Visit note: educational toy brand, wooden worm crawler

The customer sells build-it-yourself science kits through a large retail chain, which reopens prices every spring. He wants a wooden worm on wheels for ages 6 and up. It has two big eyes, and crawls along a table by hunching and stretching like a caterpillar. Children build it at home or in class with ordinary hand tools, without wet glue or soldering.

Volume is 50,000 kits a year. The aim is USD 3.20 a kit ex works, without cells, and he expects to ask for about 3% less each year.

What he asks for:
- It runs on 3 V from two AA cells, which the family buys, and has an on/off switch.
- The movement must be seen from across a classroom: the body's length changes by at least 70 mm in each cycle.
- It covers a metre of level table in under 15 s.
- On the table it is no longer than 220 mm at full stretch and no wider than 90 mm.
- Ready to run, with cells, it weighs under 150 g.
- It stays on its wheels when it stands across a board tilted by 10°.
- No rigid piece is longer than 125 mm, to suit his flat carton.
- It meets EN 71-1 for its age group. Use is indoors and dry, but children will lean on it and hold it while it runs.

On our side: we are a toy works used to thin wood and small plastic parts. The moulding press has 500 hours a year free for this kit, and bench labour has to stay under 2 minutes a kit, packing included. The child does the rest.

The designer's answer:

**A body that changes length by 70 mm**

The simplest worm is an inverted V: two frames hinged at the top, each on its own axle. Three or more segments would look more like a caterpillar, but each adds plates, a pivot and an axle, and the price leaves no room for that.

A motor in the front frame turns a crank, and a link pulls the rear frame in and out. I want the crank to turn endlessly, so that there is no reversing switch. I choose crank 10 mm, link 37, hinge to link rod 20, and hinge to crank 30.5. Shortest plus longest is 47, and the other two make 50.5, so the crank passes all the way round with 3.5 mm in hand.

The frames then open from 60° to 136°. The axles sit 93 and 101 mm from the hinge, which puts them 82 to 173 mm apart: a stroke of 90 mm. A throw of 5.3 mm would give only about 47 mm and miss the target. With 26 mm wheels, the length at full stretch is 173 + 26 = 199 mm. The longest plate is 114 mm, so it suits the carton.

**Making it go forwards**

Hunching and stretching on free wheels only moves the body to and fro. One-way wheels would fix that, but at best they gain one stroke a turn. At 40 rpm that is 90 × 40/60 = 60 mm/s, or 16.7 s for the metre: too slow, and it needs extra pieces in the wheels.

Instead I drive the front axle from the crank with a rubber band. The pitch radii are 6.6 mm on the disc and 3.0 mm on the wheel, a ratio of 2.2. One crank turn gives 2.2 × π × 26 = 180 mm, or 120 mm/s before the band creeps. The rear wheels run free and catch up. Gears would need idlers to bridge 63 mm, and wouldn't slip when a child holds the wheels.

The band's path is about 156 mm and the slack ring measures π × 32 = 100 mm, so it is stretched by 55%. I estimate 1 N a strand. Its two grooves stand 2.1 mm out of line, about 2°, so that it passes between a bolt's end and the tyre.

**Torque from 3 V**

At the brief's 150 g, the centre of mass rises about half of the hinge's 43 mm: 1.5 N × 22 mm / π = 0.011 N m on average over half a turn. With the band, friction and the bad moment as it hunches up from the stretch, I estimate a peak of 0.032 N m.

The common yellow gear motor with a shaft on both sides is the cheap choice. With a 1:48 gearbox it would stall at about 0.034 N m on 3 V, which is no margin. With 1:120 it stalls at 0.085 N m and runs at about 40 rpm, so I take that one. It lies along the frame, so the front plates stand only 18.8 mm apart.

A link on one side only would pull 26 mm off centre and twist the frames on their thin rods. So each shaft end gets a disc and each side a link, with the pins in phase.

**Plates, rods and a child's hand**

The price decides the frames: all plates, links and cross bars are laser-cut from one thickness of plywood, 2 mm. That needs no cutting tools, and a change to trim cost is only a new drawing. Rods are all 2 mm and run straight in 2.3 mm holes, without bushes.

The front plates clamp the gear motor with two M3 × 25 bolts in 3.1 mm holes, cut close so that the bolts also line up the plates. The rear plates lie outside them with 0.5 mm of play a side. Two cross bars space the rear plates, and the bought battery holder, with its switch, fuse and leads, is wedged 0.2 mm tight in their notches on foam pads.

The heaviest load is a hand on the hinge at full stretch. Take 10 N. The rear axle then tries to open the hinge with about 430 N mm, and the links act on an arm of only 9 mm: 48 N, or 24 N each. Play and bending shorten that arm, so I count 30 N a link. The link rod stands out 11.7 mm from the plate to the link's middle: 30 × 11.7 / 0.785 mm³ = 450 MPa. Soft steel would stay bent, so the link rod is spring steel wire, and the hinge rod is cut from the same wire. The crank pins are hardened bolt steel, pressed into the discs. The axles carry far less and are plain cold-heading steel with knurled ends.

With the links alone to hold the hinge, I estimate that the link rod would yield at about 19 N on it at full stretch, or 57 N a link, and a child can lean harder than that. So each front plate runs on past the hinge in a nose, whose edge meets the link rod at 139.5°, close beside the rear plate. Even with no play in the holes, the links carry only about 35 N each by then. I count 50 N for a child's lean: 2150 N mm on the stop's arm of 15.2 mm is 141 N, or 71 N a plate. That bends the nose with 71 × 9.7 / 56 mm³ = 12 MPa, where the plywood should bear about 30. The rod sees some 680 MPa from links and stop together, and yields at about 850.

**Few moulds, many places**

Two screws hold the discs, and soft collars hold the links and rods. One TPU collar serves all twelve places, one PP hub with its TPE tyre all four wheels, and one acetal disc both sides. Every hub therefore carries a pulley, though only one uses it; that is cheaper than a second mould.

With 32 cavities for collars, 8 each for hubs and tyres and 4 for discs, a year takes about 94,000 shots. At 15 s each that is some 390 hours. Disc and hub have grooves across the opening direction, so their tools need two slides each.

The eyes are 29 mm foam balls on a chenille stem. Wooden balls would weigh about 8 g each, at the top of a soft stalk.

**Building it, and changing a band**

The plates go onto the motor first. The rear frame is pressed together, straddles the front one and takes the hinge rod and link rod. Then come pads, holder and leads. The leads run over both rods and down the gearbox to the motor's tags, slack enough for the hinge. Axles, discs and wheels follow. The right disc and its wheel go on together with the band already in their grooves; then come links, outer collars, eyes and cells.

Cells lift out from above. A new band means taking off the right link and pulling the disc and wheel, which is awkward.

**Check against the brief**

- Change of length, at least 70 mm: met, about 78 mm. The axles move 90 mm, but when the body is hunched the front plates' lower corners and the battery holder's end stand out beyond the wheels, so it measures 121 mm against 199 mm stretched, the eyes not counted.
- Length and width: met, 199 mm of 220, and 61 mm over the eyes, which are widest. The guards must stay within the 90.
- Longest rigid piece: met, 114 mm of 125, which binds the guards too.
- A metre in 15 s: 8.3 s without creep, about 10 s with 15%, and 11.4 s once the load (0.012 of 0.085 N m) slows the motor by 14%. To be tested, as is the band's grip.
- Mass: about 128 g by estimate, which leaves 22 g for guards; to be weighed with them.
- 10° tilt: met. The front tyres stand 21.7 mm out, so the centre of mass would have to be 123 mm up, and only the light stem and eyes reach that high.
- 3 V, two AA cells and a switch: met. I expect 0.5 A at stall; holder and leads bear 1 A. Shorted cells give several amperes, so the holder is ordered with a resettable fuse, soldered by its maker between the plus eyelet and the red lead. It holds 0.5 A and trips by 1 A. So it doesn't stop a motor that a child stalls, which takes 3 × 0.5 = 1.5 W: its heating is to be measured, and if it gets too hot, the fuse must trip lower.
- Press hours: met at 15 s a shot without the guards, which have some 110 hours left if they are moulded. That time is my assumption; the 500 hours allow at most 19 s, with mould changes and scrap but no moulded guards, and a moulding trial has to show it. Bench labour: two pins, four tyres and the packing of each kit, to be timed against the 2 minutes.
- Hand tools, no wet glue or solder: a screwdriver and a 5.5 mm spanner do the bolts. The motor's tags have no plug, so a hooked-on lead has to be tried with children.
- EN 71-1: missed, because fingers can reach the moving links and the hinge; the rest is to be tested. At stall the cranks push with 0.085 / 0.010 = 8.5 N, more near the ends of the swing, and can pinch a finger between link and frame or between hinge stop and link rod. Guards on each side and over the hinge must keep fingers out all through the turn; their shape has to be worked out, and they add weight and cost. Rod ends can stab: crank pins of 23 mm would stand 10 mm beyond their collars, a link rod of 70 mm 5 mm and a hinge rod of 40 mm 3 mm. So the pins are 12.5 mm long, the link rod 59 and the hinge rod 33.5, and all end inside their soft collars.
- Price: not costed. The single sheet, the shared mouldings and the catalogue motor and holder serve it; the holder's fuse adds to it. Before release the kit must be costed, guards included, against USD 3.20 and the 3% less he expects each year.

Weak spots: the hinge stop is reckoned for 50 N, and a harder lean can dent or break its plywood edge; that is to be tested. At mid-stroke the same hand loads the gear teeth instead, which is untested: 50 N × 43 mm / π is about 0.7 N m on the crank on average over half a turn, eight times the stall torque, and the peak is higher. Whether the gears run back before a tooth breaks must be settled before release; if they don't, the crank needs a slipping clutch. A sideways knock of 12 N on the tip of a crank pin should bring its boss to about 0.3 of yield; a 23 mm pin would bring it to 0.6.

The model below lacks the guards, and they hold up its release.

design.py (build123d, millimetres) builds the pieces and their assembly, and ends with product, the parts list, where each made piece names the folder of its shop programs. Its other words: bodies: what moves as one, the first standing still; joins: how the copies of a body hold; joints: a tree, each at 0 in the pose drawn; stops: copies that meet at the end of a range; loops: pins that close a linkage; couples: gears, screws, belts and cables; rolls: how it runs on the floor; rocks: how it rocks; cables: drawn only; order: each copy with the way it comes from, and how far; show: about six seconds of the product at work; along: threaded on before the wire is fixed; in_place: wound, tied or threaded where it sits; yearly: how many are made in a year; spec: the ratings, loads, sizes and flows of such a product; drives: what moves each axis. Part 1 of 2:

FILE: design.py
"""A plywood crawler kit. One gear motor cranks two hinged frames open and shut."""

import math
from itertools import accumulate

from build123d import *


# Stock and fits
PLY = 2
ROD_D = 2
ROD_CHAMFER = 0.3
CUT_PLAY = 0.3  # in a laser-cut hole
PIVOT_HOLE = ROD_D + CUT_PLAY
KNURL_D, KNURL_L = 2.1, 3.5  # over the crests of the knurl that is rolled on each rod end in a hub or disc
PRESS_BORE = ROD_D - 0.01  # the knurl's crests sink 0.05 a side: a wheel goes on with a thumb's force, about 40 N
COLLAR_BORE = ROD_D - 0.2  # a soft collar grips the plain rod
LEAD_IN = 0.3
END_PLAY = 0.4  # between a hub and its plate
DRAFT = 1
CORNER_R = 2
ROOT_R = 0.4  # inside corners of mouldings

# TT gear motor 1:120: the output shaft is the z axis, the motor lies at -x
CASE_W, CASE_T, CASE_WALL, CASE_R = 22.5, 18.8, 1.2, 4.5
CASE_NOSE, CASE_BACK, NECK_END = 11.3, -25, -36.5
NECK_T = 17.2
LUG_X, LUG_W, LUG_T, LUG_HOLE = 14.3, 5.4, 3, 3
SHAFT_D, SHAFT_FLATS, SHAFT_L, SHAFT_PILOT = 5.4, 3.7, 36.8, 1.7  # the TT standard's double-D shaft
MOUNT_X, MOUNT_PITCH, MOUNT_HOLE, MOUNT_BOSS = -20.5, 17.5, 3, 4.8  # the TT standard's two M3 holes
PEG_X, PEG_D, PEG_H = -11, 4, 2
HOOK_X, HOOK_L, HOOK_W, HOOK_TOP = -32, 2.4, 5, 10.9
STRAP_W, STRAP_T, STRAP_R, STRAP_HOLE = 8.4, 0.7, 4, 3
CASE_SCREW_X, CASE_SCREW_Y, CASE_SCREW_D, CASE_SCREW_L = -23.2, 5, 2, 13
GEAR_PLAY = 0.1
MODULE, BACKLASH = 0.5, 0.16
MOTOR_TEETH, CROWN_TEETH = 8, 26
CROWN_PINION, IDLER_TEETH = 9, 36
IDLER_PINION, COMPOUND_TEETH = 15, 30
COMPOUND_PINION, OUTPUT_TEETH = 8, 37
GEAR_PIN_X = -MODULE * (COMPOUND_PINION + OUTPUT_TEETH) / 2
GEAR_PIN_D = 1.6
CROWN_Z, IDLER_Z, COMPOUND_Z, OUTPUT_Z, GEARS_TOP = -4.2, -1, 2.8, 5, 7.6  # undersides of the wheels
WHEEL_FACE = 1.6

# Its 130 motor: the shaft is the z axis, the can lies below z = 0
CAN_D, CAN_FLATS, CAN_L, CAN_WALL = 20, 15, 19.5, 0.6
CAN_X = CASE_BACK - CASE_WALL
CAP_L, CAP_BOSS_D, CAP_BOSS_L = 5.3, 10, 2.2
CRIMP_W, CRIMP_L, CRIMP_TAB_W, CRIMP_TAB_L = 3.4, 2, 1.8, 1.2
NOSE_D, NOSE_L = 6, 1.6
ROTOR_D, ROTOR_L, ROTOR_Z = 12.6, 9, -9.5
SPINDLE_D, SPINDLE_OUT, PINION_L = 2, 9.3, 3.6
COMMUTATOR_D, BRUSH_Z = 3.6, -21
TAG_Y, TAG_TOP = 5.5, 9.4

# Front plates: x runs up the plate from the axle, y across it
FRONT_MARGIN, FRONT_FOOT, FRONT_TOP = 3.5, -3.2, 98
FRONT_MID = MOUNT_PITCH / 2
FRONT_W = MOUNT_PITCH + 2 * FRONT_MARGIN
CRANK_X, FRONT_HINGE_X, STEM_HOLE_X = 62, 92.5, 88
STOP_TOP, STOP_L, STOP_W, STOP_EDGE = 111, 27, 13, 12  # a nose past the hinge: its edge meets the link rod at 139.5 degrees, 3.4 past full stretch
BOLT_X = CRANK_X + MOUNT_X
BOLT_D, BOLT_L, BOLT_EAR_R = MOUNT_HOLE, 25, 4.8
BOLT_HOLE = BOLT_D + 0.1  # cut close: the bolts dowel both plates to the gearbox, and so keep axle and hinge square
NUT_FLATS, NUT_T = 5.5, 1.5
SHAFT_HOLE = 10  # the disc's hub turns in it
WINDOW_X, WINDOW_L, WINDOW_W, WINDOW_R = 22, 23, 15, 1.5
HOOK_WINDOW, PEG_HOLE = (4.5, 6.5), 4.5  # in the right plate
FRONT_IN = CASE_T / 2
FRONT_OUT = FRONT_IN + PLY

# Rear plates: x runs down the plate to the axle at 0, y across it
REAR_W, REAR_MID, REAR_FOOT, REAR_TOP = 24, 9, 3.2, -107
REAR_HINGE_X = -101
ROCKER = 20  # hinge to link rod
NOTCH_X, NOTCH_FLOOR, NOTCH_LEAD_IN = -39, 12, 0.6
NOTCH_GRIP = 0.2  # the notch is shorter than the cell holder, and wedges it between its ends
SLOT_XS, SLOT_Y, SLOT_L, SLOT_W = (-59.5, -26), 6, 5, PLY + 0.2
BAR_W = 7.5
TAB_GRIP = 0.2  # the tabs grip by their cut edges, whatever the sheet's thickness
REAR_IN = FRONT_OUT + 0.5
REAR_OUT = REAR_IN + PLY

# Crank discs: z = 0 is the back of the web
DISC_D, DISC_T, DISC_WEB, DISC_RIM_R, DISC_BACK = 36, 4, 1.2, 15.3, 16
GROOVE_R, GROOVE_FLOOR_W, GROOVE_TOP_W = 16.4, 1.4, 2.4
DISC_HUB_D = 8
PULLEY_BORE_R, PULLEY_R, PULLEY_L, BACK_DRAFT = 5, 6, 2.4, 0.6  # a small pulley on the back takes the band
BOSS_D, BOSS_TOP, INNER_BOSS_R = 4, 5.5, 5.3
PIN_FLOOR, PIN_VENT_D = 1, 1  # the pin is pressed down to a ledge in its hole, and can't reach the band
RIB_T, RIB_TOP, RIBS, RIB_ROOT_R = 1.1, 3.2, 4, 0.2
SOCKET_L, SOCKET_PLAY, SOCKET_DRAFT = 8, 0.1, 0.6
SOCKET_FLOOR = SHAFT_L / 2 - DISC_BACK
DISC_HUB_BACK = SOCKET_L - SOCKET_FLOOR
DISC_SCREW_D, DISC_SCREW_L, DISC_SCREW_HOLE = 2.2, 8, 2.4

# Linkage
CRANK_R, LINK_L, LINK_W = 10, 37, 12
CRANK_ANGLE = 54  # from the front plate's length
PIN_L, HINGE_ROD_L, LINK_ROD_L = 12.5, 33.5, 59  # all end inside their soft collars
FRONT_AXLE_L, REAR_AXLE_L = 43, 48  # each bottoms in its hubs, which sets the wheels' end play
COLLAR_D, COLLAR_L, COLLAR_R = 4.5, 3, 0.5
BOSS_FACE = DISC_BACK + BOSS_TOP
LINK_PLAY = 0.1  # to each collar, set by sliding it along its rod
LINK_IN = BOSS_FACE + COLLAR_L + LINK_PLAY
LINK_COLLAR = LINK_IN + PLY + LINK_PLAY

# Wheels: z = 0 is the outer face
WHEEL_D, WHEEL_W = 26, 8
HUB_FACE_D, HUB_SEAT_D, HUB_FACE_T, HUB_RIM_T, HUB_RIM_L = 20.8, 20.2, 1.2, 1, 7
BEAD_D, BEAD_W = 21.4, 1.2  # round the rim's inner end: it lies in a groove of the tyre and keeps it on
HUB_GRIP_L, HUB_FLOOR, HUB_FLOOR_EDGE = 4, 1.2, 0.2
HUB_BORE = KNURL_D + 0.1  # leads the knurl to its seat
HUB_PULLEY_R, HUB_FLANGE_T = 2.4, 0.5  # the boss ends in a pulley, so any wheel can take the band
HUB_RIB_T, HUB_RIB_H = 0.8, 2.5
SPOKES, SPOKE_W, WINDOW_IN_R, WINDOW_OUT_R, SPOKE_R = 6, 2.6, 4.3, 8.5, 0.9
NUT_RING_R, NUT_DIMPLE_D, CAP_RING = 3.1, 1, (1.2, 1.8)
MARK_DEPTH = 0.4
TYRE_SHOULDER = 1
TYRE_STRETCH = 0.4  # the bore is moulded 2% under its seat
KEYS, KEY_W, KEY_H = 2, 2, 0.5  # ribs on the rim that key into the tyre
TREADS, TREAD_GAP, TREAD_CUT = 54, 0.5, 0.3
TREAD_RIB_W, TREAD_RING_W, TREAD_DEPTH = 1.8, 0.6, 0.4
SIPE_R, SIPE_L, SIPE_W, SIPE_SLANT, SIPE_DEPTH = 11.8, 1.5, 0.4, -35, 0.3  # each gap of the tread runs on, slanted, over the sidewall
FRONT_TRACK, REAR_TRACK = FRONT_AXLE_L / 2 + HUB_FLOOR, REAR_AXLE_L / 2 + HUB_FLOOR
HUB_BOSS_L = FRONT_TRACK - FRONT_OUT - END_PLAY

# Rubber band, from the right disc's small pulley to the pulley of the right front hub
BAND_CORD, BAND_RING = 1.5, 32  # when slack
BAND_D = 1.2  # as fitted: stretched by 55%, the cord is this thin and pulls with 1 N a strand
BAND_FLOOR_W, BAND_DEPTH, BAND_FLARE = 1.2, 1.3, 0.3  # both pulleys' V grooves are deeper than the cord
BAND_ON_AXLE = FRONT_OUT + END_PLAY + HUB_FLANGE_T + BAND_FLARE + BAND_FLOOR_W / 2
BAND_ON_DISC = DISC_BACK - 0.1 - BAND_FLOOR_W / 2  # 2 degrees out of line, to pass between the bolt's end and the tyre

# Cell holder: x along the cells, z = 0 is its underside
HOLDER_L, HOLDER_W, HOLDER_END, HOLDER_FLOOR, HOLDER_SIDE_H = 58, 32, 1.5, 1.4, 6
CLIPS, CLIP_H = ((-22, -12), (1, 17)), 11.8
CELL_D, CELL_L, CELL_PIP_D, CELL_PIP_L, CELL_PITCH = 14.3, 50.3, 5.1, 1.2, 15  # IEC LR6 (AA)
CRADLE_D = 14.6  # takes the largest LR6 cell
CELL_Z = HOLDER_FLOOR + CELL_D / 2
EYELET_D, EYELET_HEAD_D, STUD_H, STRIP_T = 2, 4, 0.7, 0.5
SPRING_WIRE, SPRING_R, SPRING_TURNS, SPRING_PRESS = 0.6, (3.6, 2), 3, 0.3
CELL_PLUS = HOLDER_L / 2 - HOLDER_END - STUD_H
SWITCH_Y, SWITCH_Z, JAW_Y, BLADE_OFF = 4, 12.5, -4.5, 1.6
STRIP_KEY, STRIP_KEY_W = (3.6, 7.6), 1.6
BLADE_W, LEVER_L, GRIP_L, GRIP_W, GRIP_T, GRIP_PIP_D = 3.5, 17, 6.5, 4.6, 2, 1.6
PAD_L, PAD_W, PAD_T, PAD_R, PAD_X = 33, 9, 1, 0.5, -41.5
LEAD_D, LEAD_BOW = 1.4, 5.5
FUSE_D, FUSE_T = 5, 1

# Stem and eyes: the origin lies between the two holes that the stem is threaded through, z is up
PILE_D, PILE_ROOT_D, PILE_PITCH, STEM_WIRE_D = 4.5, 4.1, 1.8, PIVOT_HOLE  # the pile is drawn as rings of tufts
LOOP_Y, LOOP_H, TWIST_R, TWIST_RISE, TWIST_D = -2.5, 5.6, 2.4, 2.3, 3.6
STALK = [(7.5, -4.5, 14), (9.5, -5, 21), (9, -3.7, 32), (8, -4.2, 45), (9, -5.2, 62), (11, -7.6, 82)]
BALL_D, BALL_AT, BALL_LEAN = 29, (16, -8.5, 110.5), 12
BALL_FLAT, BALL_HOLE_D, BALL_HOLE_L = 14.3, 2.1, 8
EYE_D, EYE_BACK_T, EYE_H, EYE_FILM = 18, 1.2, 3.2, 0.3
PUPIL_D, PUPIL_T, PUPIL_DROP = 11, 0.5, 3

ON_FLOOR = (Align.CENTER, Align.CENTER, Align.MIN)
HANGING = (Align.CENTER, Align.CENTER, Align.MAX)


def polar(r, angle):
    return r * math.cos(math.radians(angle)), r * math.sin(math.radians(angle))


def lean(height, angle=DRAFT):
    return height * math.tan(math.radians(angle))


# Plywood


def front_outline():
    with BuildSketch() as outline:
        with Locations((FRONT_FOOT, FRONT_MID)):
            Rectangle(FRONT_TOP - FRONT_W / 2 - FRONT_FOOT, FRONT_W, align=(Align.MIN, Align.CENTER))
        fillet(outline.vertices().group_by(Axis.X)[0], CORNER_R)
        with Locations((FRONT_TOP - FRONT_W / 2, FRONT_MID)):
            Circle(FRONT_W / 2)
        with Locations((STOP_TOP, FRONT_MID - STOP_EDGE)):  # hinge stop
            RectangleRounded(STOP_L, STOP_W, CORNER_R, align=(Align.MAX, Align.MIN))
        with Locations((BOLT_X, 0), (BOLT_X, MOUNT_PITCH)):
            Circle(BOLT_EAR_R)
            Circle(BOLT_HOLE / 2, mode=Mode.SUBTRACT)
        with Locations(*[(x, y) for x in (0, STEM_HOLE_X) for y in (0, MOUNT_PITCH)], (FRONT_HINGE_X, FRONT_MID)):
            Circle(PIVOT_HOLE / 2, mode=Mode.SUBTRACT)
        with Locations((CRANK_X, FRONT_MID)):
            Circle(SHAFT_HOLE / 2, mode=Mode.SUBTRACT)
    return outline.sketch


def make_left_front_plate():
    outline = front_outline()
    with BuildPart() as plate:
        extrude(outline, amount=PLY)
        with BuildSketch():  # window for the motor's tags and strap hook
            with Locations((WINDOW_X, FRONT_MID)):
                RectangleRounded(WINDOW_L, WINDOW_W, WINDOW_R)
        extrude(amount=PLY, mode=Mode.SUBTRACT)
    return plate.part


def make_right_front_plate():
    outline = front_outline()
    with BuildPart() as plate:
        extrude(outline, amount=PLY)
        with BuildSketch():  # room for the strap hook and the locating peg
            with Locations((CRANK_X + HOOK_X, FRONT_MID)):
                Rectangle(*HOOK_WINDOW)
            with Locations((CRANK_X + PEG_X, FRONT_MID)):
                Circle(PEG_HOLE / 2)
        extrude(amount=PLY, mode=Mode.SUBTRACT)
    return plate.part


def make_rear_plate():
    with BuildPart() as plate:
        with BuildSketch() as outline:
            with Locations((REAR_FOOT, REAR_MID)):
                Rectangle(REAR_FOOT - REAR_TOP - REAR_W / 2, REAR_W, align=(Align.MAX, Align.CENTER))
            fillet(outline.vertices().group_by(Axis.X)[-1], CORNER_R)
            with Locations((REAR_TOP + REAR_W / 2, REAR_MID)):
                Circle(REAR_W / 2)
            with Locations((NOTCH_X, NOTCH_FLOOR)):  # seat of the cell holder
                Rectangle(HOLDER_L - NOTCH_GRIP, REAR_W, align=(Align.CENTER, Align.MIN), mode=Mode.SUBTRACT)
            chamfer(outline.vertices().group_by(Axis.Y)[-1].sort_by_distance((NOTCH_X, NOTCH_FLOOR))[:2], NOTCH_LEAD_IN)
            with Locations(*[(x, SLOT_Y) for x in SLOT_XS]):
                Rectangle(SLOT_L, SLOT_W, mode=Mode.SUBTRACT)
            with Locations((0, 0), (REAR_HINGE_X, REAR_MID), (REAR_HINGE_X + ROCKER, REAR_MID)):
                Circle(PIVOT_HOLE / 2, mode=Mode.SUBTRACT)
        extrude(amount=PLY)
    return plate.part


def make_cross_bar():
    with BuildPart() as bar:
        with BuildSketch() as outline:
            Rectangle(SLOT_L + TAB_GRIP, 2 * REAR_OUT)
            chamfer(outline.vertices(), LEAD_IN)
            Rectangle(BAR_W, 2 * REAR_IN)  # the shoulders space the plates
        extrude(amount=PLY)
    return bar.part


def make_link():
    with BuildPart() as link:
        with BuildSketch():
            with Locations((LINK_L / 2, 0)):
                SlotCenterToCenter(LINK_L, LINK_W)
            with Locations((0, 0), (LINK_L, 0)):
                Circle(PIVOT_HOLE / 2, mode=Mode.SUBTRACT)
        extrude(amount=PLY)
    return link.part


# Rods


def rod(length):
    with BuildPart() as wire:
        Cylinder(ROD_D / 2, length)
        chamfer(wire.edges().filter_by(GeomType.CIRCLE), ROD_CHAMFER)
    return wire.part


def make_crank_pin():
    return rod(PIN_L)


def make_hinge_rod():
    return rod(HINGE_ROD_L)


def make_link_rod():
    return rod(LINK_ROD_L)


def make_front_axle():
    return rod(FRONT_AXLE_L)


def make_rear_axle():
    return rod(REAR_AXLE_L)


# Mouldings


def make_collar():
    with BuildPart() as collar:
        with BuildSketch(Plane.XZ) as section:
            with Locations((COLLAR_BORE / 2, 0)):
                Rectangle((COLLAR_D - COLLAR_BORE) / 2, COLLAR_L, align=(Align.MIN, Align.MIN))
            fillet(section.vertices().group_by(Axis.X)[-1], COLLAR_R)
            chamfer(section.vertices().group_by(Axis.X)[0], LEAD_IN)
        revolve(axis=Axis.Z)
    return collar.part


def pin_holes(*throws):
    return [polar(r, 360 * k / RIBS) for r in throws for k in range(RIBS)]


def make_crank_disc():
    r, mid, hub_r = DISC_D / 2, DISC_T / 2, DISC_HUB_D / 2
    mouth = SOCKET_PLAY + 2 * lean(SOCKET_L, SOCKET_DRAFT)
    lip_r, flank = PULLEY_R + BAND_DEPTH, BAND_ON_DISC - DISC_BACK - BAND_FLOOR_W / 2
    with BuildPart() as disc:
        with BuildSketch(Plane.XZ) as section:
            Polygon(
                (0, -DISC_HUB_BACK), (hub_r - lean(DISC_HUB_BACK), -DISC_HUB_BACK), (hub_r, 0),
                (PULLEY_BORE_R, 0), (PULLEY_BORE_R + lean(PULLEY_L), -PULLEY_L), (lip_r, -PULLEY_L), (lip_r, flank - BAND_FLARE),
                (PULLEY_R, flank), (PULLEY_R, -lean(r - PULLEY_R, BACK_DRAFT)), (r, 0),
                (r, mid - GROOVE_TOP_W / 2), (GROOVE_R, mid - GROOVE_FLOOR_W / 2), (GROOVE_R, mid + GROOVE_FLOOR_W / 2), (r, mid + GROOVE_TOP_W / 2),
                (r, DISC_T), (DISC_RIM_R + lean(DISC_T), DISC_T), (DISC_RIM_R, DISC_WEB), (hub_r, DISC_WEB),
                (hub_r - lean(BOSS_TOP), BOSS_TOP), (0, BOSS_TOP), align=None)
            fillet([v for v in section.vertices() if v.X < r and round(v.Y, 3) in (0, DISC_WEB)], ROOT_R)
        revolve(axis=Axis.Z)
        with BuildSketch(Plane.XY.offset(DISC_WEB)):  # ribs
            with PolarLocations((hub_r + DISC_RIM_R) / 2, RIBS):
                Rectangle(DISC_RIM_R - hub_r + RIB_T, RIB_T)
        extrude(amount=RIB_TOP - DISC_WEB, taper=DRAFT)
        with Locations(*pin_holes(INNER_BOSS_R, CRANK_R)):  # bosses for two crank throws
            Cone(BOSS_D / 2 + lean(BOSS_TOP), BOSS_D / 2, BOSS_TOP, align=ON_FLOOR)
            with Locations((0, 0, BOSS_TOP)):
                CounterSinkHole(PRESS_BORE / 2, PRESS_BORE / 2 + LEAD_IN, depth=BOSS_TOP - PIN_FLOOR, counter_sink_angle=90)
        with Locations(*pin_holes(CRANK_R)):  # the pin's end shows from behind when it is home
            Hole(PIN_VENT_D / 2)
        web = disc.faces().filter_by(Plane.XY).filter_by(lambda f: round(f.center().Z, 3) == DISC_WEB)
        fillet(web.edges().filter_by(lambda e: e.geom_type != GeomType.CIRCLE or e.radius < hub_r), RIB_ROOT_R)
        with BuildSketch(Plane.XY.offset(SOCKET_FLOOR)):  # socket for the TT double-D shaft
            Circle((SHAFT_D + SOCKET_PLAY) / 2)
            Rectangle(SHAFT_FLATS + SOCKET_PLAY, DISC_HUB_D, mode=Mode.INTERSECT)
        with BuildSketch(Plane.XY.offset(-DISC_HUB_BACK)):
            Circle((SHAFT_D + mouth) / 2)
            Rectangle(SHAFT_FLATS + mouth, DISC_HUB_D, mode=Mode.INTERSECT)
        loft(ruled=True, mode=Mode.SUBTRACT)
        chamfer(disc.faces().sort_by(Axis.Z)[0].inner_wires()[0].edges(), LEAD_IN)
        Hole(DISC_SCREW_HOLE / 2)
    return disc.part


def tyre_keys():
    with BuildSketch(Plane.XY.offset(-HUB_FACE_T)) as keys:
        with PolarLocations(HUB_SEAT_D / 2, KEYS):
            RectangleRounded(2 * KEY_H, KEY_W, 0.2)
    return keys.sketch


def make_wheel_hub():
    """The bore guides the axle, grips its knurl near the floor, and stops it there."""
    seat_r, bead_r, flange_r = HUB_SEAT_D / 2, BEAD_D / 2, HUB_PULLEY_R + BAND_DEPTH
    grip_end, band, keys = -HUB_FLOOR - HUB_GRIP_L, BAND_ON_AXLE - FRONT_TRACK, tyre_keys()
    floor, mouth = BAND_FLOOR_W / 2, BAND_FLOOR_W / 2 + BAND_FLARE
    with BuildSketch() as windows:
        Circle(WINDOW_OUT_R)
        RegularPolygon(WINDOW_IN_R, SPOKES, major_radius=False, mode=Mode.SUBTRACT)
        with PolarLocations(WINDOW_OUT_R / 2, SPOKES):
            Rectangle(WINDOW_OUT_R + SPOKE_W, SPOKE_W, mode=Mode.SUBTRACT)
        fillet(windows.vertices(), SPOKE_R)
    with BuildPart() as hub:
        with BuildSketch(Plane.XZ) as section:
            Polygon(
                (0, 0), (0, -HUB_FLOOR), (PRESS_BORE / 2 - HUB_FLOOR_EDGE, -HUB_FLOOR), (PRESS_BORE / 2, -HUB_FLOOR - HUB_FLOOR_EDGE), (PRESS_BORE / 2, grip_end),
                (HUB_BORE / 2, grip_end - LEAD_IN), (HUB_BORE / 2 + lean(HUB_BOSS_L + grip_end), LEAD_IN - HUB_BOSS_L), (HUB_BORE / 2 + LEAD_IN, -HUB_BOSS_L),
                (flange_r, -HUB_BOSS_L), (flange_r, band - mouth), (HUB_PULLEY_R, band - floor), (HUB_PULLEY_R, band + floor), (flange_r, band + mouth),
                (flange_r + lean(-band - mouth - HUB_FACE_T), -HUB_FACE_T), (seat_r - HUB_RIM_T - lean(HUB_RIM_L), -HUB_FACE_T), (seat_r - HUB_RIM_T, -HUB_RIM_L),
                (seat_r, -HUB_RIM_L), (bead_r, bead_r - seat_r - HUB_RIM_L), (bead_r, BEAD_W - HUB_RIM_L), (seat_r, BEAD_W - HUB_RIM_L),
                (seat_r, -HUB_FACE_T), (HUB_FACE_D / 2, -HUB_FACE_T), (HUB_FACE_D / 2, -LEAD_IN), (HUB_FACE_D / 2 - LEAD_IN, 0), align=None)
            fillet([v for v in section.vertices() if ROD_D < v.X < seat_r - LEAD_IN and round(v.Y, 3) == -HUB_FACE_T], ROOT_R)
        revolve(axis=Axis.Z)
        extrude(keys, amount=HUB_FACE_T + BEAD_W - HUB_RIM_L)
        with BuildSketch(Plane.XY.offset(-HUB_FACE_T)):  # a rib behind each spoke
            with PolarLocations((HUB_PULLEY_R + seat_r - HUB_RIM_T / 2) / 2, SPOKES):
                Rectangle(seat_r - HUB_RIM_T / 2 - HUB_PULLEY_R, HUB_RIB_T)
        extrude(amount=-HUB_RIB_H, taper=DRAFT)
        extrude(windows.sketch, amount=-HUB_FACE_T - ROOT_R, mode=Mode.SUBTRACT)
        with BuildSketch():  # mock wheel nuts and centre cap
            with PolarLocations(NUT_RING_R, SPOKES, start_angle=180 / SPOKES):
                Circle(NUT_DIMPLE_D / 2)
            Circle(CAP_RING[1])
            Circle(CAP_RING[0], mode=Mode.SUBTRACT)
        extrude(amount=-MARK_DEPTH, mode=Mode.SUBTRACT)
    return hub.part


def make_tyre():
    """It is stretched over the rim's bead, and its inner wall closes behind the rim."""
    r, bore, lip, mid = WHEEL_D / 2, (HUB_SEAT_D - TYRE_STRETCH) / 2, HUB_SEAT_D / 2 - HUB_RIM_T, -WHEEL_W / 2
    shoulder_w, keys = (WHEEL_W - TREAD_RIB_W) / 2 - TREAD_RING_W, tyre_keys()
    with BuildPart() as tyre:
        with BuildSketch(Plane.XZ) as section:
            Polygon(
                (HUB_FACE_D / 2, 0), (HUB_FACE_D / 2, -HUB_FACE_T), (bore, -HUB_FACE_T), (bore, BEAD_W - HUB_RIM_L), (BEAD_D / 2, BEAD_W - HUB_RIM_L),
                (BEAD_D / 2, -HUB_RIM_L), (lip, -HUB_RIM_L), (lip, -WHEEL_W), (r, -WHEEL_W), (r, 0), align=None)
            fillet(section.vertices().group_by(Axis.X)[-1], TYRE_SHOULDER)
            with Locations(*[(r, mid + side * (TREAD_RIB_W + TREAD_RING_W) / 2) for side in (1, -1)]):
                Rectangle(2 * TREAD_DEPTH, TREAD_RING_W, mode=Mode.SUBTRACT)
        revolve(axis=Axis.Z)
        extrude(keys, amount=HUB_FACE_T - HUB_RIM_L, mode=Mode.SUBTRACT)
        for z, width, start in ((0, shoulder_w, 0), (mid + TREAD_RIB_W / 2, TREAD_RIB_W, 180 / TREADS), (shoulder_w - WHEEL_W, shoulder_w, 0)):
            with BuildSketch(Plane.XY.offset(z)):  # three rows of tread blocks
                with PolarLocations(r, TREADS, start_angle=start):
                    Rectangle(2 * TREAD_CUT, TREAD_GAP)
            extrude(amount=-width, mode=Mode.SUBTRACT)
        with BuildSketch():
            with PolarLocations(SIPE_R, TREADS, start_angle=360 / TREADS / 3):
                Rectangle(SIPE_L, SIPE_W, rotation=SIPE_SLANT)
        extrude(amount=-SIPE_DEPTH, mode=Mode.SUBTRACT)
    return tyre.part


def make_tape_pad():
    with BuildPart() as pad:
        with BuildSketch():
            RectangleRounded(PAD_L, PAD_W, PAD_R)
        extrude(amount=PAD_T)
    return pad.part


# Gear motor (bought)


def teeth(count):
    """Involute outline of 20 degrees, with a tooth on +x."""
    pitch = MODULE * count / 2
    base, root, tip = pitch * math.cos(math.radians(20)), pitch - 1.15 * MODULE, pitch + 0.85 * MODULE

    def involute(r):
        a = math.acos(min(base / r, 1))
        return math.tan(a) - a

    def flank(r, k, side):
        half = (math.pi * MODULE - BACKLASH) / 4 / pitch + involute(pitch) - involute(r)
        return polar(r, 360 * k / count + side * math.degrees(half))

    with BuildSketch() as outline:
        with BuildLine():
            for k in range(count):
                ThreePointArc(*[flank(r, k, -1) for r in (root, pitch, tip)])
                Line(flank(tip, k, -1), flank(tip, k, 1))
                ThreePointArc(*[flank(r, k, 1) for r in (tip, pitch, root)])
                Line(flank(root, k, 1), flank(root, k + 1, -1))
        make_face()
    return outline.sketch


def flatted(d, flats):
    with BuildSketch() as outline:
        Circle(d / 2)
        Rectangle(2 * d, flats, mode=Mode.INTERSECT)
    return outline.sketch


def gearbox_half(side):
    """The half of the case on that side of the parting."""
    inner = CASE_T / 2 - CASE_WALL
    length, middle = CASE_NOSE - CASE_BACK, (CASE_NOSE + CASE_BACK) / 2
    neck, socket = flatted(CASE_W - 0.2, NECK_T), flatted(CAN_D + GEAR_PLAY, CAN_FLATS + GEAR_PLAY)
    mounts = [(MOUNT_X, y * MOUNT_PITCH / 2) for y in (1, -1)]
    screws = [(CASE_SCREW_X, y * CASE_SCREW_Y) for y in (1, -1)]
    with BuildPart() as case:
        with Locations((middle, 0)):
            Box(length, CASE_W, CASE_T)
        fillet(case.edges().filter_by(Axis.Z).group_by(Axis.X)[-1], CASE_R)
        fillet(case.faces().filter_by(Axis.Z).edges(), 0.5)
        extrude(Plane.YZ.offset(CASE_BACK) * neck, amount=NECK_END - CASE_BACK)
        with BuildSketch() as room:
            with Locations((middle, 0)):
                Rectangle(length - 2 * CASE_WALL, CASE_W - 2 * CASE_WALL)
            fillet(room.vertices().group_by(Axis.X)[-1], CASE_R - CASE_WALL)
            with Locations(*mounts):
                Circle(MOUNT_BOSS / 2, mode=Mode.SUBTRACT)
            with Locations(*screws):
                Circle(MOUNT_BOSS / 2, mode=Mode.SUBTRACT)
        extrude(amount=inner, both=True, mode=Mode.SUBTRACT)
        with Locations((LUG_X, 0)):
            Box(LUG_X - CASE_NOSE, LUG_W, LUG_T, align=(Align.MAX, Align.CENTER, Align.CENTER))
            Cylinder(LUG_W / 2, LUG_T)
            Hole(LUG_HOLE / 2)
        with Locations((HOOK_X, 0)):  # hooks for the strap
            Box(HOOK_L, HOOK_W, 2 * HOOK_TOP)
        extrude(Plane.YZ.offset(CAN_X) * socket, amount=NECK_END - CAN_X, mode=Mode.SUBTRACT)
        with BuildSketch(Plane.YZ.offset(CAN_X)):
            Circle(NOSE_D / 2 + GEAR_PLAY)
        extrude(amount=3 * CASE_WALL, mode=Mode.SUBTRACT)
        split(bisect_by=Plane.XY, keep=Keep.TOP if side > 0 else Keep.BOTTOM)
        for x, d, z in ((0, 7.2, IDLER_Z), (GEAR_PIN_X, 4, CROWN_Z)):  # thrust bosses
            face = GEARS_TOP + GEAR_PLAY if side > 0 else z - GEAR_PLAY
            with BuildSketch(Plane.XY.offset(side * inner)):
                with Locations((x, 0)):
                    Circle(d / 2)
            extrude(amount=face - side * inner)
        if side < 0:
            with Locations((PEG_X, 0, -CASE_T / 2)):
                Cylinder(PEG_D / 2, PEG_H, align=HANGING)
        with Locations((GEAR_PIN_X, 0)):
            Cylinder(GEAR_PIN_D / 2, CASE_T - CASE_WALL, mode=Mode.SUBTRACT)
        Hole((SHAFT_D + GEAR_PLAY) / 2)
        with Locations(*mounts):
            Hole(MOUNT_HOLE / 2)
        with Locations(*[(*at, CASE_T / 2) for at in screws]):
            CounterBoreHole(CASE_SCREW_D / 2, CASE_SCREW_D * 0.8, CASE_SCREW_D, depth=CASE_SCREW_L + 3)
    return case.part


def make_gearbox_lid():
    return gearbox_half(1)


def make_gearbox_base():
    return gearbox_half(-1)


def make_case_screw():
    with BuildPart() as screw:
        Cylinder(CASE_SCREW_D * 0.75, 1.4, align=ON_FLOOR)
        Cylinder(CASE_SCREW_D / 2, CASE_SCREW_L, align=HANGING)
    return screw.part


def make_gear_pin():
    with BuildPart() as pin:
        Cylinder(GEAR_PIN_D / 2, CASE_T - CASE_WALL)
    return pin.part


def cluster(wheel, pinion, z, top, bore):
    """A wheel and its pinion, moulded as one."""
    large, small = teeth(wheel), teeth(pinion)
    with BuildPart() as gear:
        extrude(Plane.XY.offset(z) * large, amount=WHEEL_FACE)
        extrude(Plane.XY.offset(z) * small, amount=top - z)
        Hole((bore + GEAR_PLAY) / 2)
    return gear.part


def make_idler_gear():
    return cluster(IDLER_TEETH, IDLER_PINION, IDLER_Z, OUTPUT_Z - GEAR_PLAY, SHAFT_D)


def make_compound_gear():
    return cluster(COMPOUND_TEETH, COMPOUND_PINION, COMPOUND_Z, GEARS_TOP, GEAR_PIN_D)


def make_crown_gear():
    pinion, r = teeth(CROWN_PINION), MODULE * CROWN_TEETH / 2
    root = -MODULE * (MOTOR_TEETH / 2 + 1.15)
    with BuildPart() as gear:
        with Locations((0, 0, CROWN_Z)):
            Cylinder(r + 0.7, root - CROWN_Z, align=ON_FLOOR)
        with BuildSketch(Plane.XY.offset(root)):
            with PolarLocations(r, CROWN_TEETH):
                Rectangle(1.2, 0.9)
        extrude(amount=1.8 * MODULE, taper=20)
        extrude(Plane.XY.offset(root) * pinion, amount=COMPOUND_Z - GEAR_PLAY - root)
        Hole((GEAR_PIN_D + GEAR_PLAY) / 2)
    return gear.part


def make_output_shaft():
    wheel = teeth(OUTPUT_TEETH)
    with BuildPart() as shaft:
        Cylinder(SHAFT_D / 2, SHAFT_L)
        Box(SHAFT_FLATS, SHAFT_D + 1, SHAFT_L, mode=Mode.INTERSECT)
        Cylinder(SHAFT_D / 2, CASE_T)  # round in its bearings
        extrude(Plane.XY.offset(OUTPUT_Z) * wheel, amount=GEARS_TOP - OUTPUT_Z)
        with Locations((0, 0, SHAFT_L / 2), (0, 0, -SHAFT_L / 2)):
            Cylinder(SHAFT_PILOT / 2, 14, mode=Mode.SUBTRACT)
    return shaft.part


def make_motor_can():
    outside, inside = flatted(CAN_D, CAN_FLATS), flatted(CAN_D - 2 * CAN_WALL, CAN_FLATS - 2 * CAN_WALL)
    with BuildPart() as can:
        extrude(outside, amount=-CAN_L)
        extrude(Plane.XY.offset(-CAN_WALL) * inside, amount=-CAN_L, mode=Mode.SUBTRACT)
        Cylinder(NOSE_D / 2, NOSE_L, align=ON_FLOOR)
        Hole((SPINDLE_D + GEAR_PLAY) / 2)
        with BuildSketch(Plane.YZ):  # on each side a notch, and in it the tab that is crimped onto the cap
            with Locations((0, -CAN_L)):
                RectangleRounded(CRIMP_W, 2 * CRIMP_L, 0.3)
            with Locations((0, CRIMP_L - CAN_L)):
                Rectangle(CRIMP_TAB_W, 2 * CRIMP_TAB_L, mode=Mode.SUBTRACT)
        extrude(amount=CAN_D, both=True, mode=Mode.SUBTRACT)
    return can.part


def make_motor_magnet():
    inside = flatted(CAN_D - 2 * CAN_WALL, CAN_FLATS - 2 * CAN_WALL)
    with BuildPart() as magnet:
        extrude(inside, amount=ROTOR_L / 2 + 1, both=True)
        Hole(ROTOR_D / 2 + 0.4)
        split(bisect_by=Plane.YZ.offset(ROTOR_D / 4))
    return magnet.part


def make_motor_cap():
    outside, inside = flatted(CAN_D, CAN_FLATS), flatted(CAN_D - 5, CAN_FLATS - 3)
    with BuildPart() as cap:
        extrude(Plane.XY.offset(-CAN_L) * outside, amount=-CAP_L)
        fillet(cap.faces().sort_by(Axis.Z)[0].edges(), 2)
        with Locations((0, 0, -CAN_L - CAP_L)):
            Cylinder(CAP_BOSS_D / 2, CAP_BOSS_L, align=HANGING)
        fillet(cap.faces().sort_by(Axis.Z)[0].edges(), 0.6)
        extrude(Plane.XY.offset(-CAN_L) * inside, amount=1.5 - CAP_L, mode=Mode.SUBTRACT)
        Hole((SPINDLE_D + GEAR_PLAY) / 2)
        with Locations(*[(side * CAN_D / 2, 0, -CAN_L) for side in (1, -1)]):  # flutes for the crimping tool
            Cylinder(1.3, CAP_L, align=HANGING, mode=Mode.SUBTRACT)
        with Locations(*[(side * TAG_Y, CAN_FLATS / 2, BRUSH_Z) for side in (1, -1)]):  # slots for the tags
            Box(0.4, 6, 2, mode=Mode.SUBTRACT)
    return cap.part


def make_motor_brush():
    touch = COMMUTATOR_D / 2
    with BuildPart() as brush:
        with BuildSketch():
            Polygon((touch, -1.5), (touch + 0.3, -1.5), (touch + 0.3, 1.9), (TAG_Y + 0.2, 3.9), (TAG_Y + 0.2, TAG_TOP), (TAG_Y - 0.2, TAG_TOP), (TAG_Y - 0.2, 4.1), (touch, 2.1), align=None)
        extrude(amount=1, both=True)
    return brush.part


def make_motor_rotor():
    with BuildPart() as rotor:
        with BuildSketch():  # three laminated poles
            Circle(ROTOR_D / 2)
            Circle(ROTOR_D / 2 - 0.9, mode=Mode.SUBTRACT)
            with PolarLocations(ROTOR_D / 2, 3, start_angle=60):
                Rectangle(3, 2, mode=Mode.SUBTRACT)
            with PolarLocations(ROTOR_D / 4, 3):
                Rectangle(ROTOR_D / 2 - 1, 1.6)
            Circle(1.8)
        extrude(amount=ROTOR_L / 2, both=True)
        with Locations((0, 0, SPINDLE_OUT - ROTOR_Z)):
            Cylinder(SPINDLE_D / 2, SPINDLE_OUT + CAN_L + CAP_L + CAP_BOSS_L - 0.3, align=HANGING)
        with Locations((0, 0, -CAN_WALL - GEAR_PLAY - ROTOR_Z)):  # thrust collar
            Cylinder(COMMUTATOR_D / 2, 1, align=HANGING)
        with Locations((0, 0, 1.5 + GEAR_PLAY - CAN_L - CAP_L - ROTOR_Z)):
            Cylinder(COMMUTATOR_D / 2, 5, align=ON_FLOOR)
    return rotor.part


def make_motor_coil():
    with BuildPart() as coil:
        with BuildSketch(Plane.YZ.offset(2)):
            RectangleRounded(5, ROTOR_L + 3.6, 1.8)
            Rectangle(1.6, ROTOR_L, mode=Mode.SUBTRACT)
        extrude(amount=2.7)
    return coil.part


def make_motor_pinion():
    outline = teeth(MOTOR_TEETH)
    with BuildPart() as pinion:
        extrude(outline, amount=-PINION_L)
        Hole((SPINDLE_D - 0.04) / 2)  # pressed on
    return pinion.part


def make_motor_strap():
    end, tip = CAN_X - CAN_L - CAP_L - CAP_BOSS_L, HOOK_X + HOOK_L + 0.6
    with BuildPart() as strap:
        with BuildSketch(Plane.XZ):
            with Locations((end, 0)):
                RectangleRounded(CASE_W + CAN_L, NECK_T, STRAP_R, align=(Align.MIN, Align.CENTER))
            offset(amount=STRAP_T)
            with Locations((end, 0)):
                RectangleRounded(CASE_W + CAN_L, NECK_T, STRAP_R, align=(Align.MIN, Align.CENTER), mode=Mode.SUBTRACT)
            split(bisect_by=Plane.YZ.offset(tip), keep=Keep.BOTTOM)
        extrude(amount=STRAP_W / 2, both=True)
        with Locations((HOOK_X, 0)):
            Box(HOOK_L, HOOK_W + 0.2, 2 * HOOK_TOP, mode=Mode.SUBTRACT)
        with BuildSketch(Plane.YZ.offset(end)):  # clears the spindle's end
            Circle(STRAP_HOLE / 2)
        extrude(amount=-STRAP_T, mode=Mode.SUBTRACT)
    return strap.part


# Cell holder with knife switch (bought)


def make_holder_tray():
    inner_l, bend = HOLDER_L - 2 * HOLDER_END, (HOLDER_W - CELL_PITCH) / 2
    with BuildPart() as tray:
        with BuildSketch(Plane.YZ) as section:
            Rectangle(HOLDER_W, CELL_Z + bend, align=(Align.CENTER, Align.MIN))
            fillet(section.vertices().group_by(Axis.Y)[-1], bend)
        extrude(amount=HOLDER_L / 2, both=True)
        with BuildSketch(Plane.YZ):  # two cradles
            with Locations((CELL_PITCH / 2, HOLDER_FLOOR), (-CELL_PITCH / 2, HOLDER_FLOOR)):
                Circle(CRADLE_D / 2, align=(Align.CENTER, Align.MIN))
            with Locations((0, HOLDER_SIDE_H)):
                Rectangle(CELL_PITCH, HOLDER_W, align=(Align.CENTER, Align.MIN))
        extrude(amount=inner_l / 2, both=True, mode=Mode.SUBTRACT)
        with BuildSketch(Plane.XZ):  # the sides are cut down but for the clips
            with Locations((0, HOLDER_SIDE_H)):
                Rectangle(inner_l, HOLDER_W, align=(Align.CENTER, Align.MIN))
            for x0, x1 in CLIPS:
                with Locations((x0, CLIP_H)):
                    RectangleRounded(x1 - x0, CLIP_H, 1, align=(Align.MIN, Align.MAX), mode=Mode.SUBTRACT)
        extrude(amount=HOLDER_W, both=True, mode=Mode.SUBTRACT)
        with BuildSketch(Plane.YZ):
            with Locations((CELL_PITCH / 2, CELL_Z), (-CELL_PITCH / 2, CELL_Z)):
                Circle(EYELET_D / 2)
        extrude(amount=HOLDER_L, both=True, mode=Mode.SUBTRACT)
        with BuildSketch(Plane.YZ.offset(HOLDER_L / 2)):  # keys that keep the switch's strips from turning
            with Locations((STRIP_KEY[0], STRIP_KEY[1]), (-STRIP_KEY[0], STRIP_KEY[1])):
                Rectangle(STRIP_KEY_W, STRIP_KEY_W)
        extrude(amount=2 * STRIP_T)
    return tray.part


def make_holder_stud():
    """A contact eyelet: z = 0 is the end wall's inner face."""
    with BuildPart() as stud:
        Cylinder(EYELET_HEAD_D / 2, STUD_H, align=ON_FLOOR)
        Cylinder(EYELET_D / 2, HOLDER_END + STRIP_T, align=HANGING)
        with Locations((0, 0, -HOLDER_END - STRIP_T)):
            Cylinder(EYELET_HEAD_D / 2 - 0.4, STRIP_T, align=HANGING)
    return stud.part


def make_holder_spring():
    """A conical spring, drawn into the cell that it presses."""
    height = 2 * CELL_PLUS + STUD_H - CELL_L + SPRING_PRESS - SPRING_WIRE
    steps = 12 * SPRING_TURNS
    coil = Spline(*[(*polar(SPRING_R[0] + (SPRING_R[1] - SPRING_R[0]) * k / steps, 30 * k), SPRING_WIRE / 2 + height * k / steps) for k in range(steps + 1)])
    with BuildPart() as spring:
        with BuildSketch(Plane(coil @ 0, z_dir=coil % 0)):
            Circle(SPRING_WIRE / 2)
        sweep(path=coil)
    return spring.part


def make_spring_eyelet():
    with BuildPart() as eyelet:
        Cylinder(SPRING_R[0] - SPRING_WIRE / 2, SPRING_WIRE / 2, align=ON_FLOOR)
        Cylinder(EYELET_D / 2, HOLDER_END + STRIP_T, align=HANGING)
        with Locations((0, 0, -HOLDER_END - STRIP_T)):
            Cylinder(EYELET_HEAD_D / 2 - 0.4, STRIP_T, align=HANGING)
    return eyelet.part


def make_lead_tag():
    with BuildPart() as tag:
        Cylinder(EYELET_HEAD_D / 2, STRIP_T, align=ON_FLOOR)
        Hole(EYELET_D / 2)
    return tag.part


def make_fuse():
    """A resettable fuse, soldered between the plus eyelet and the red lead."""
    with BuildPart() as fuse:
        Cylinder(FUSE_D / 2, FUSE_T, align=ON_FLOOR)
    return fuse.part


def switch_strip(side):
    """The strip under a cell's eyelet, on the outside of the lower end wall: x across the holder, y up."""
    with BuildSketch() as strip:
        with Locations((side * (CELL_PITCH / 2 - 1.5), CELL_Z + 2)):
            RectangleRounded(8.5, 9.5, 1)
        with Locations((side * CELL_PITCH / 2, CELL_Z)):
            Circle(EYELET_D / 2, mode=Mode.SUBTRACT)
        with Locations((side * STRIP_KEY[0], STRIP_KEY[1])):
            Rectangle(STRIP_KEY_W, STRIP_KEY_W, mode=Mode.SUBTRACT)
    return strip.sketch


def make_switch_post():
    strip = switch_strip(1)
    with BuildPart() as post:
        extrude(strip, amount=STRIP_T)
        with Locations((SWITCH_Y, SWITCH_Z)):  # shouldered rivet
            Cylinder(BLADE_W / 2 - 0.2, BLADE_OFF, align=ON_FLOOR)
            Cylinder(EYELET_D / 2, BLADE_OFF + STRIP_T, align=ON_FLOOR)
            with Locations((0, 0, BLADE_OFF + STRIP_T)):
                Cylinder(BLADE_W / 2 - 0.2, STRIP_T, align=ON_FLOOR)
        with Locations((SWITCH_Y + 5.5, SWITCH_Z - BLADE_W / 2)):  # rest for the open blade
            Box(1.4, STRIP_T, BLADE_OFF + 2 * STRIP_T, align=(Align.CENTER, Align.MAX, Align.MIN))
    return post.part


def make_switch_jaw():
    strip = switch_strip(-1)
    with BuildPart() as jaw:
        extrude(strip, amount=STRIP_T)
        with Locations((JAW_Y, SWITCH_Z - BLADE_W / 2)):
            with Locations((0, -STRIP_T)):
                Box(2.6, BLADE_W + STRIP_T, BLADE_OFF + 2 * STRIP_T, align=(Align.CENTER, Align.MIN, Align.MIN))
            with Locations((0, 0, BLADE_OFF)):  # the slit that takes the blade
                Box(3, 2 * BLADE_W, STRIP_T, align=(Align.CENTER, Align.MIN, Align.MIN), mode=Mode.SUBTRACT)
    return jaw.part


def make_switch_blade():
    with BuildPart() as blade:
        with BuildSketch():
            with Locations((-BLADE_W / 2, 0)):
                SlotOverall(LEVER_L, BLADE_W, align=(Align.MIN, Align.CENTER))
            Circle(EYELET_D / 2 + 0.03, mode=Mode.SUBTRACT)
            with Locations((LEVER_L - GRIP_L / 2, 0)):
                Circle(GRIP_PIP_D / 2, mode=Mode.SUBTRACT)
        extrude(amount=STRIP_T)
    return blade.part


def make_switch_grip():
    with BuildPart() as grip:
        with Locations((LEVER_L - GRIP_L / 2, 0, STRIP_T / 2)):
            Box(GRIP_L, GRIP_W, GRIP_T)
        fillet(grip.edges().filter_by(Axis.Z).group_by(Axis.X)[-1], 1.8)
        with Locations((LEVER_L - BLADE_W / 2, 0, STRIP_T / 2)):  # pressed on the blade
            Box(LEVER_L, BLADE_W - 0.06, STRIP_T - 0.06, align=(Align.MAX, Align.CENTER, Align.CENTER), mode=Mode.SUBTRACT)
        with Locations((LEVER_L - GRIP_L / 2, 0, STRIP_T / 2)):  # a pip locks in the blade's hole
            Cylinder(GRIP_PIP_D / 2, STRIP_T)
    return grip.part


def make_cell():
    with BuildPart() as cell:
        Cylinder(CELL_D / 2, CELL_L - CELL_PIP_L, align=ON_FLOOR)
        chamfer(cell.edges().filter_by(GeomType.CIRCLE), 0.4)
        Cylinder(CELL_PIP_D / 2, CELL_L, align=ON_FLOOR)
    return cell.part


# Screws, band, stem and eyes (bought)


def pan_screw(d, length, head_d, head_h, tip_d, tip_l):
    with BuildPart() as screw:
        with BuildSketch(Plane.XZ):
            with BuildLine():
                Polyline((head_d / 2, head_h * 0.45), (head_d / 2, 0), (d / 2, 0), (d / 2, tip_l - length), (tip_d / 2, -length), (0, -length), (0, head_h), (head_d / 4, head_h))
                RadiusArc((head_d / 4, head_h), (head_d / 2, head_h * 0.45), head_d / 3)
            make_face()
        revolve(axis=Axis.Z)
        for turn in (0, 90):  # cross recess
            with BuildSketch(Plane.XZ.rotated((0, 0, turn))):
                Polygon((-head_d * 0.3, head_h), (-d / 6, head_h * 0.3), (d / 6, head_h * 0.3), (head_d * 0.3, head_h), align=None)
            extrude(amount=d / 8, both=True, mode=Mode.SUBTRACT)
    return screw.part


def make_bolt():
    return pan_screw(BOLT_D, BOLT_L, 5.6, 2.4, 2.3, 0.35)  # ISO 7045


def make_disc_screw():
    return pan_screw(DISC_SCREW_D, DISC_SCREW_L, 4.2, 1.8, 0.4, 1.8)


def make_nut():
    face, corner = NUT_FLATS / 2 - 0.05, NUT_FLATS / 2 + 0.5
    with BuildPart() as nut:  # ISO 4035
        with BuildSketch():
            RegularPolygon(NUT_FLATS / 2, 6, major_radius=False)
        extrude(amount=NUT_T)
        with BuildSketch(Plane.XZ):
            Polygon((BOLT_D / 2, 0), (face, 0), (corner, LEAD_IN), (corner, NUT_T - LEAD_IN), (face, NUT_T), (BOLT_D / 2, NUT_T), align=None)
        revolve(axis=Axis.Z, mode=Mode.INTERSECT)
    return nut.part


def make_rubber_band():
    """In the front plate's coordinates, round the axle at the origin."""
    small, large = HUB_PULLEY_R + BAND_D / 2, PULLEY_R + BAND_D / 2
    way = math.degrees(math.atan2(FRONT_MID, CRANK_X))
    spread = math.degrees(math.asin((large - small) / math.hypot(CRANK_X, FRONT_MID)))
    top, bottom = way + 90 + spread, way - 90 - spread
    axle = [Vector(*polar(small, a), -BAND_ON_AXLE) for a in (bottom, way + 180, top)]
    disc = [Vector(*polar(large, a), -BAND_ON_DISC) + (CRANK_X, FRONT_MID) for a in (top, way, bottom)]
    with BuildPart() as band:
        with BuildLine() as middle:
            for arc, after, heading in ((axle, disc[0], top - 90), (disc, axle[0], bottom - 90)):
                ThreePointArc(*arc)
                ease = Vector(*polar(1, heading))
                run = (after - arc[2] - 2 * ease).normalized()
                Bezier(arc[2], arc[2] + ease, arc[2] + ease + run)
                Line(arc[2] + ease + run, after - ease - run)
                Bezier(after - ease - run, after - ease, after)
        path = middle.wire()
        with BuildSketch(Plane(path @ 0, z_dir=path % 0)):
            Circle(BAND_D / 2)
        sweep(path=path)
    return band.part


def stem_half(side):
    """Places and diameters along the stem: through the plate, over its edge, round the twist and up into the ball."""
    ball, into = Vector(side * BALL_AT[0], *BALL_AT[1:]), Vector(side * lean(1, BALL_LEAN), 0, 1).normalized()
    over = Vector(0, LOOP_Y, LOOP_H)
    edge = Vector(side * (FRONT_OUT + 0.2), 0, 0)
    bend = Edge.make_three_point_arc(edge, edge + over / 2 + Vector(side * over.length / 2, 0, 0), edge + over)
    twist = [over + Vector(*polar(side * TWIST_R, -90 * k), TWIST_RISE * (k - 0.8)) for k in (1, 2, 3)]
    places = [edge + over, over + Vector(side * 6, -side * 1.2, 0), *twist, *[Vector(side * x, y, z) for x, y, z in STALK], ball - into * (BALL_D / 2 + 0.3)]
    run = [0, *accumulate((b - a).length for a, b in zip(places, places[1:]))]
    path = Wire([bend, Edge.make_spline(places, [Vector(-side, 0, 0), into], parameters=run, scale=False)])
    steps = round(2 * path.length / PILE_PITCH)
    rows = [(Vector(side * x, 0, 0), Vector(side, 0, 0), (PILE_ROOT_D, PILE_D)[k % 2]) for k, x in enumerate((FRONT_IN - 0.2) * k / 11 for k in range(1, 12))]
    rows += [(Vector(side * x, 0, 0), Vector(side, 0, 0), STEM_WIRE_D) for x in (FRONT_IN - 0.1, FRONT_OUT + 0.1)]
    for k in range(steps + 1):
        at = path @ (k / steps)
        squeezed = min((at - p).length for p in twist) < 2 * TWIST_R
        rows.append((at, path % (k / steps), (PILE_D, PILE_ROOT_D)[k % 2] * (TWIST_D / PILE_D if squeezed else 1)))
    return rows + [(ball - into * r, into, STEM_WIRE_D) for r in (BALL_D / 2 + 0.1, BALL_D / 2 - BALL_HOLE_L)]


def make_stem():
    rows = [(at, -way, d) for at, way, d in reversed(stem_half(-1))] + stem_half(1)
    across, rings = Vector(0, 1, 0), []
    for at, way, d in rows:
        across = (across - way * across.dot(way)).normalized()
        rings.append(Face(Wire.make_circle(d / 2, Plane(at, x_dir=across, z_dir=way))))
    with BuildPart() as stem:
        loft(rings, ruled=True)
    return stem.part


def make_eyeball():
    """A plain craft ball, drawn with the dents that the eye and the stem press into it."""
    with BuildPart() as ball:
        Sphere(BALL_D / 2)
        split(bisect_by=Plane.XZ.offset(BALL_FLAT), keep=Keep.BOTTOM)  # seat of the googly eye
        with Locations((0, 0, BALL_HOLE_L - BALL_D / 2)):
            Cylinder(BALL_HOLE_D / 2, BALL_D, align=HANGING, mode=Mode.SUBTRACT)
    return ball.part


def make_eye_back():
    with BuildPart() as back:
        Cylinder(EYE_D / 2, EYE_BACK_T, align=ON_FLOOR)
    return back.part


def make_eye_dome():
    with BuildPart() as dome:
        for r, h, mode in ((EYE_D / 2, EYE_H, Mode.ADD), (EYE_D / 2 - EYE_FILM, EYE_H - EYE_FILM, Mode.SUBTRACT)):
            with BuildSketch(Plane.XZ):
                Ellipse(r, h)
                Rectangle(EYE_D, EYE_D, align=(Align.MIN, Align.MIN), mode=Mode.INTERSECT)
            revolve(axis=Axis.Z, mode=mode)
    return dome.part


def make_pupil():
    with BuildPart() as pupil:
        Cylinder(PUPIL_D / 2, PUPIL_T, align=ON_FLOOR)
    return pupil.part


# The pose: the crank's angle sets the hinge, and both axles stand at wheel height


def heading(v):
    return math.degrees(math.atan2(v.Y, v.X))


def posture(crank):
    """The crank pin and the rear frame, in the front plate's coordinates, and that plate's slope to the floor."""
    pin = Vector(CRANK) + polar(CRANK_R, crank)
    reach = pin - HINGE
    rocker = heading(reach) + math.degrees(math.acos((reach.length**2 + ROCKER**2 - LINK_L**2) / (2 * reach.length * ROCKER)))
    rear = Pos(*HINGE) * Rot(0, 0, rocker) * Pos(-REAR_HINGE_X, -REAR_MID)
    return (pin.X, pin.Y), rear, -heading(rear.position)


def meshed(teeth_a, angle_a, teeth_b, way):
    """The angle of gear b, which lies in the direction way from gear a."""
    return way + 180 - (180 - teeth_a * (way - angle_a)) / teeth_b


def out(frame, at, side, z, turn=0):
    """A place z from the middle plane, with its z axis pointing out to that side."""
    return frame * Pos(at[0], at[1], side * z) * Rot(0, 0, turn) * Rot(0 if side > 0 else 180, 0, 0)


def point(frame, x, y, z=0):
    return tuple(round(v, 4) for v in (frame * Pos(x, y, z)).position)

def way(frame, x, y, z=0):
    return tuple(round(v, 4) for v in (frame * Pos(x, y, z)).position - frame.position)


AXLE, CRANK, HINGE = (0, 0), (CRANK_X, FRONT_MID), (FRONT_HINGE_X, FRONT_MID)
LINK_ROD = (REAR_HINGE_X + ROCKER, REAR_MID)
PIN, REAR_ON_FRONT, PITCH = posture(CRANK_ANGLE)
LINK_ANGLE = heading((REAR_ON_FRONT * Pos(*LINK_ROD)).position - PIN)
FRONT = Plane.YZ.location * Pos(0, WHEEL_D / 2) * Rot(0, 0, PITCH)
REAR = FRONT * REAR_ON_FRONT
GEARBOX = FRONT * Pos(*CRANK)
MOTOR = GEARBOX * Pos(CAN_X, 0) * Plane.YZ.location
HOLDER = REAR * Pos(NOTCH_X, NOTCH_FLOOR + PAD_T) * Rot(-90, 0, 0)
SWITCH = HOLDER * Plane.YZ.offset(HOLDER_L / 2).location
BLADE = SWITCH * Pos(SWITCH_Y, SWITCH_Z, BLADE_OFF)
STEM = Pos(point(FRONT, STEM_HOLE_X, MOUNT_PITCH))

COMPOUND_ANGLE = meshed(OUTPUT_TEETH, CRANK_ANGLE, COMPOUND_PINION, 180)
IDLER_ANGLE = meshed(COMPOUND_TEETH, COMPOUND_ANGLE, IDLER_PINION, 0)
CROWN_ANGLE = meshed(IDLER_TEETH, IDLER_ANGLE, CROWN_PINION, 180)
ROTOR = MOTOR * Rot(0, 0, 180 / MOTOR_TEETH - CROWN_ANGLE * CROWN_TEETH / MOTOR_TEETH)

SIDES = (1, -1)  # left, right
BOLTS = [(BOLT_X, MOUNT_PITCH), (BOLT_X, 0)]
WHEELS = [out(Plane.YZ.location, point(frame, *AXLE)[1:], side, track) for frame, track in ((FRONT, FRONT_TRACK), (REAR, REAR_TRACK)) for side in SIDES]
COLLARS = [
    *[out(REAR, at, side, REAR_OUT) for at in ((REAR_HINGE_X, REAR_MID), LINK_ROD) for side in SIDES],
    *[out(frame, at, side, z) for frame, at in ((REAR, LINK_ROD), (FRONT, PIN)) for z in (BOSS_FACE, LINK_COLLAR) for side in SIDES]]
CELLS = [HOLDER * Rot(0, 0, turn) * Pos(0, CELL_PITCH / 2, CELL_Z) * Rot(0, 90, 0) for turn in (180, 0)]  # z runs from minus to plus
BALLS = [STEM * Pos(side * BALL_AT[0], *BALL_AT[1:]) * Rot(0, side * BALL_LEAN, 0) for side in SIDES]
EYES = [STEM * Pos(side * BALL_AT[0], BALL_AT[1] - BALL_FLAT, BALL_AT[2]) * Rot(90, 0, 0) for side in SIDES]
END_WALL = HOLDER_L / 2 - HOLDER_END

if __name__ == "__main__":
    rear_plate, cross_bar, link, disc, pin = make_rear_plate(), make_cross_bar(), make_link(), make_crank_disc(), make_crank_pin()
    collar, hub, tyre, eyeball, pad = make_collar(), make_wheel_hub(), make_tyre(), make_eyeball(), make_tape_pad()
    bolt, nut, disc_screw, cell = make_bolt(), make_nut(), make_disc_screw(), make_cell()
    case_screw, magnet, brush, coil = make_case_screw(), make_motor_magnet(), make_motor_brush(), make_motor_coil()
    stud, spring, eyelet, tag = make_holder_stud(), make_holder_spring(), make_spring_eyelet(), make_lead_tag()
    eye_back, eye_dome, pupil = make_eye_back(), make_eye_dome(), make_pupil()
    assembly = Compound(children=[
        FRONT * Pos(0, 0, FRONT_IN) * make_left_front_plate(),  # Left front plate-1
        FRONT * Pos(0, 0, -FRONT_OUT) * make_right_front_plate(),  # Right front plate-1
        *[out(FRONT, at, 1, FRONT_OUT) * bolt for at in BOLTS],  # Bolt
        *[out(FRONT, at, -1, FRONT_OUT) * nut for at in BOLTS],  # Nut
        GEARBOX * make_gearbox_base(),  # Gearbox base-1
        GEARBOX * make_gearbox_lid(),  # Gearbox lid-1
        *[GEARBOX * Pos(CASE_SCREW_X, side * CASE_SCREW_Y, CASE_T / 2 - CASE_SCREW_D) * case_screw for side in SIDES],  # Case screw
        GEARBOX * Pos(GEAR_PIN_X, 0) * make_gear_pin(),  # Gear pin-1
        GEARBOX * Pos(GEAR_PIN_X, 0) * Rot(0, 0, CROWN_ANGLE) * make_crown_gear(),  # Crown gear-1
        GEARBOX * Rot(0, 0, IDLER_ANGLE) * make_idler_gear(),  # Idler gear-1
        GEARBOX * Pos(GEAR_PIN_X, 0) * Rot(0, 0, COMPOUND_ANGLE) * make_compound_gear(),  # Compound gear-1
        GEARBOX * Rot(0, 0, CRANK_ANGLE) * make_output_shaft(),  # Output shaft-1
        GEARBOX * make_motor_strap(),  # Motor strap-1
        MOTOR * make_motor_can(),  # Motor can-1
        MOTOR * make_motor_cap(),  # Motor cap-1
        *[MOTOR * Pos(0, 0, ROTOR_Z) * Rot(0, 0, turn) * magnet for turn in (0, 180)],  # Motor magnet
        *[MOTOR * Pos(0, 0, BRUSH_Z) * Rot(0, turn, 0) * brush for turn in (0, 180)],  # Motor brush
        ROTOR * Pos(0, 0, ROTOR_Z) * make_motor_rotor(),  # Motor rotor-1
        *[ROTOR * Pos(0, 0, ROTOR_Z) * Rot(0, 0, turn) * coil for turn in (0, 120, 240)],  # Motor coil
        ROTOR * Pos(0, 0, SPINDLE_OUT) * make_motor_pinion(),  # Motor pinion-1
        *[out(FRONT, CRANK, side, DISC_BACK, CRANK_ANGLE) * disc for side in SIDES],  # Crank disc
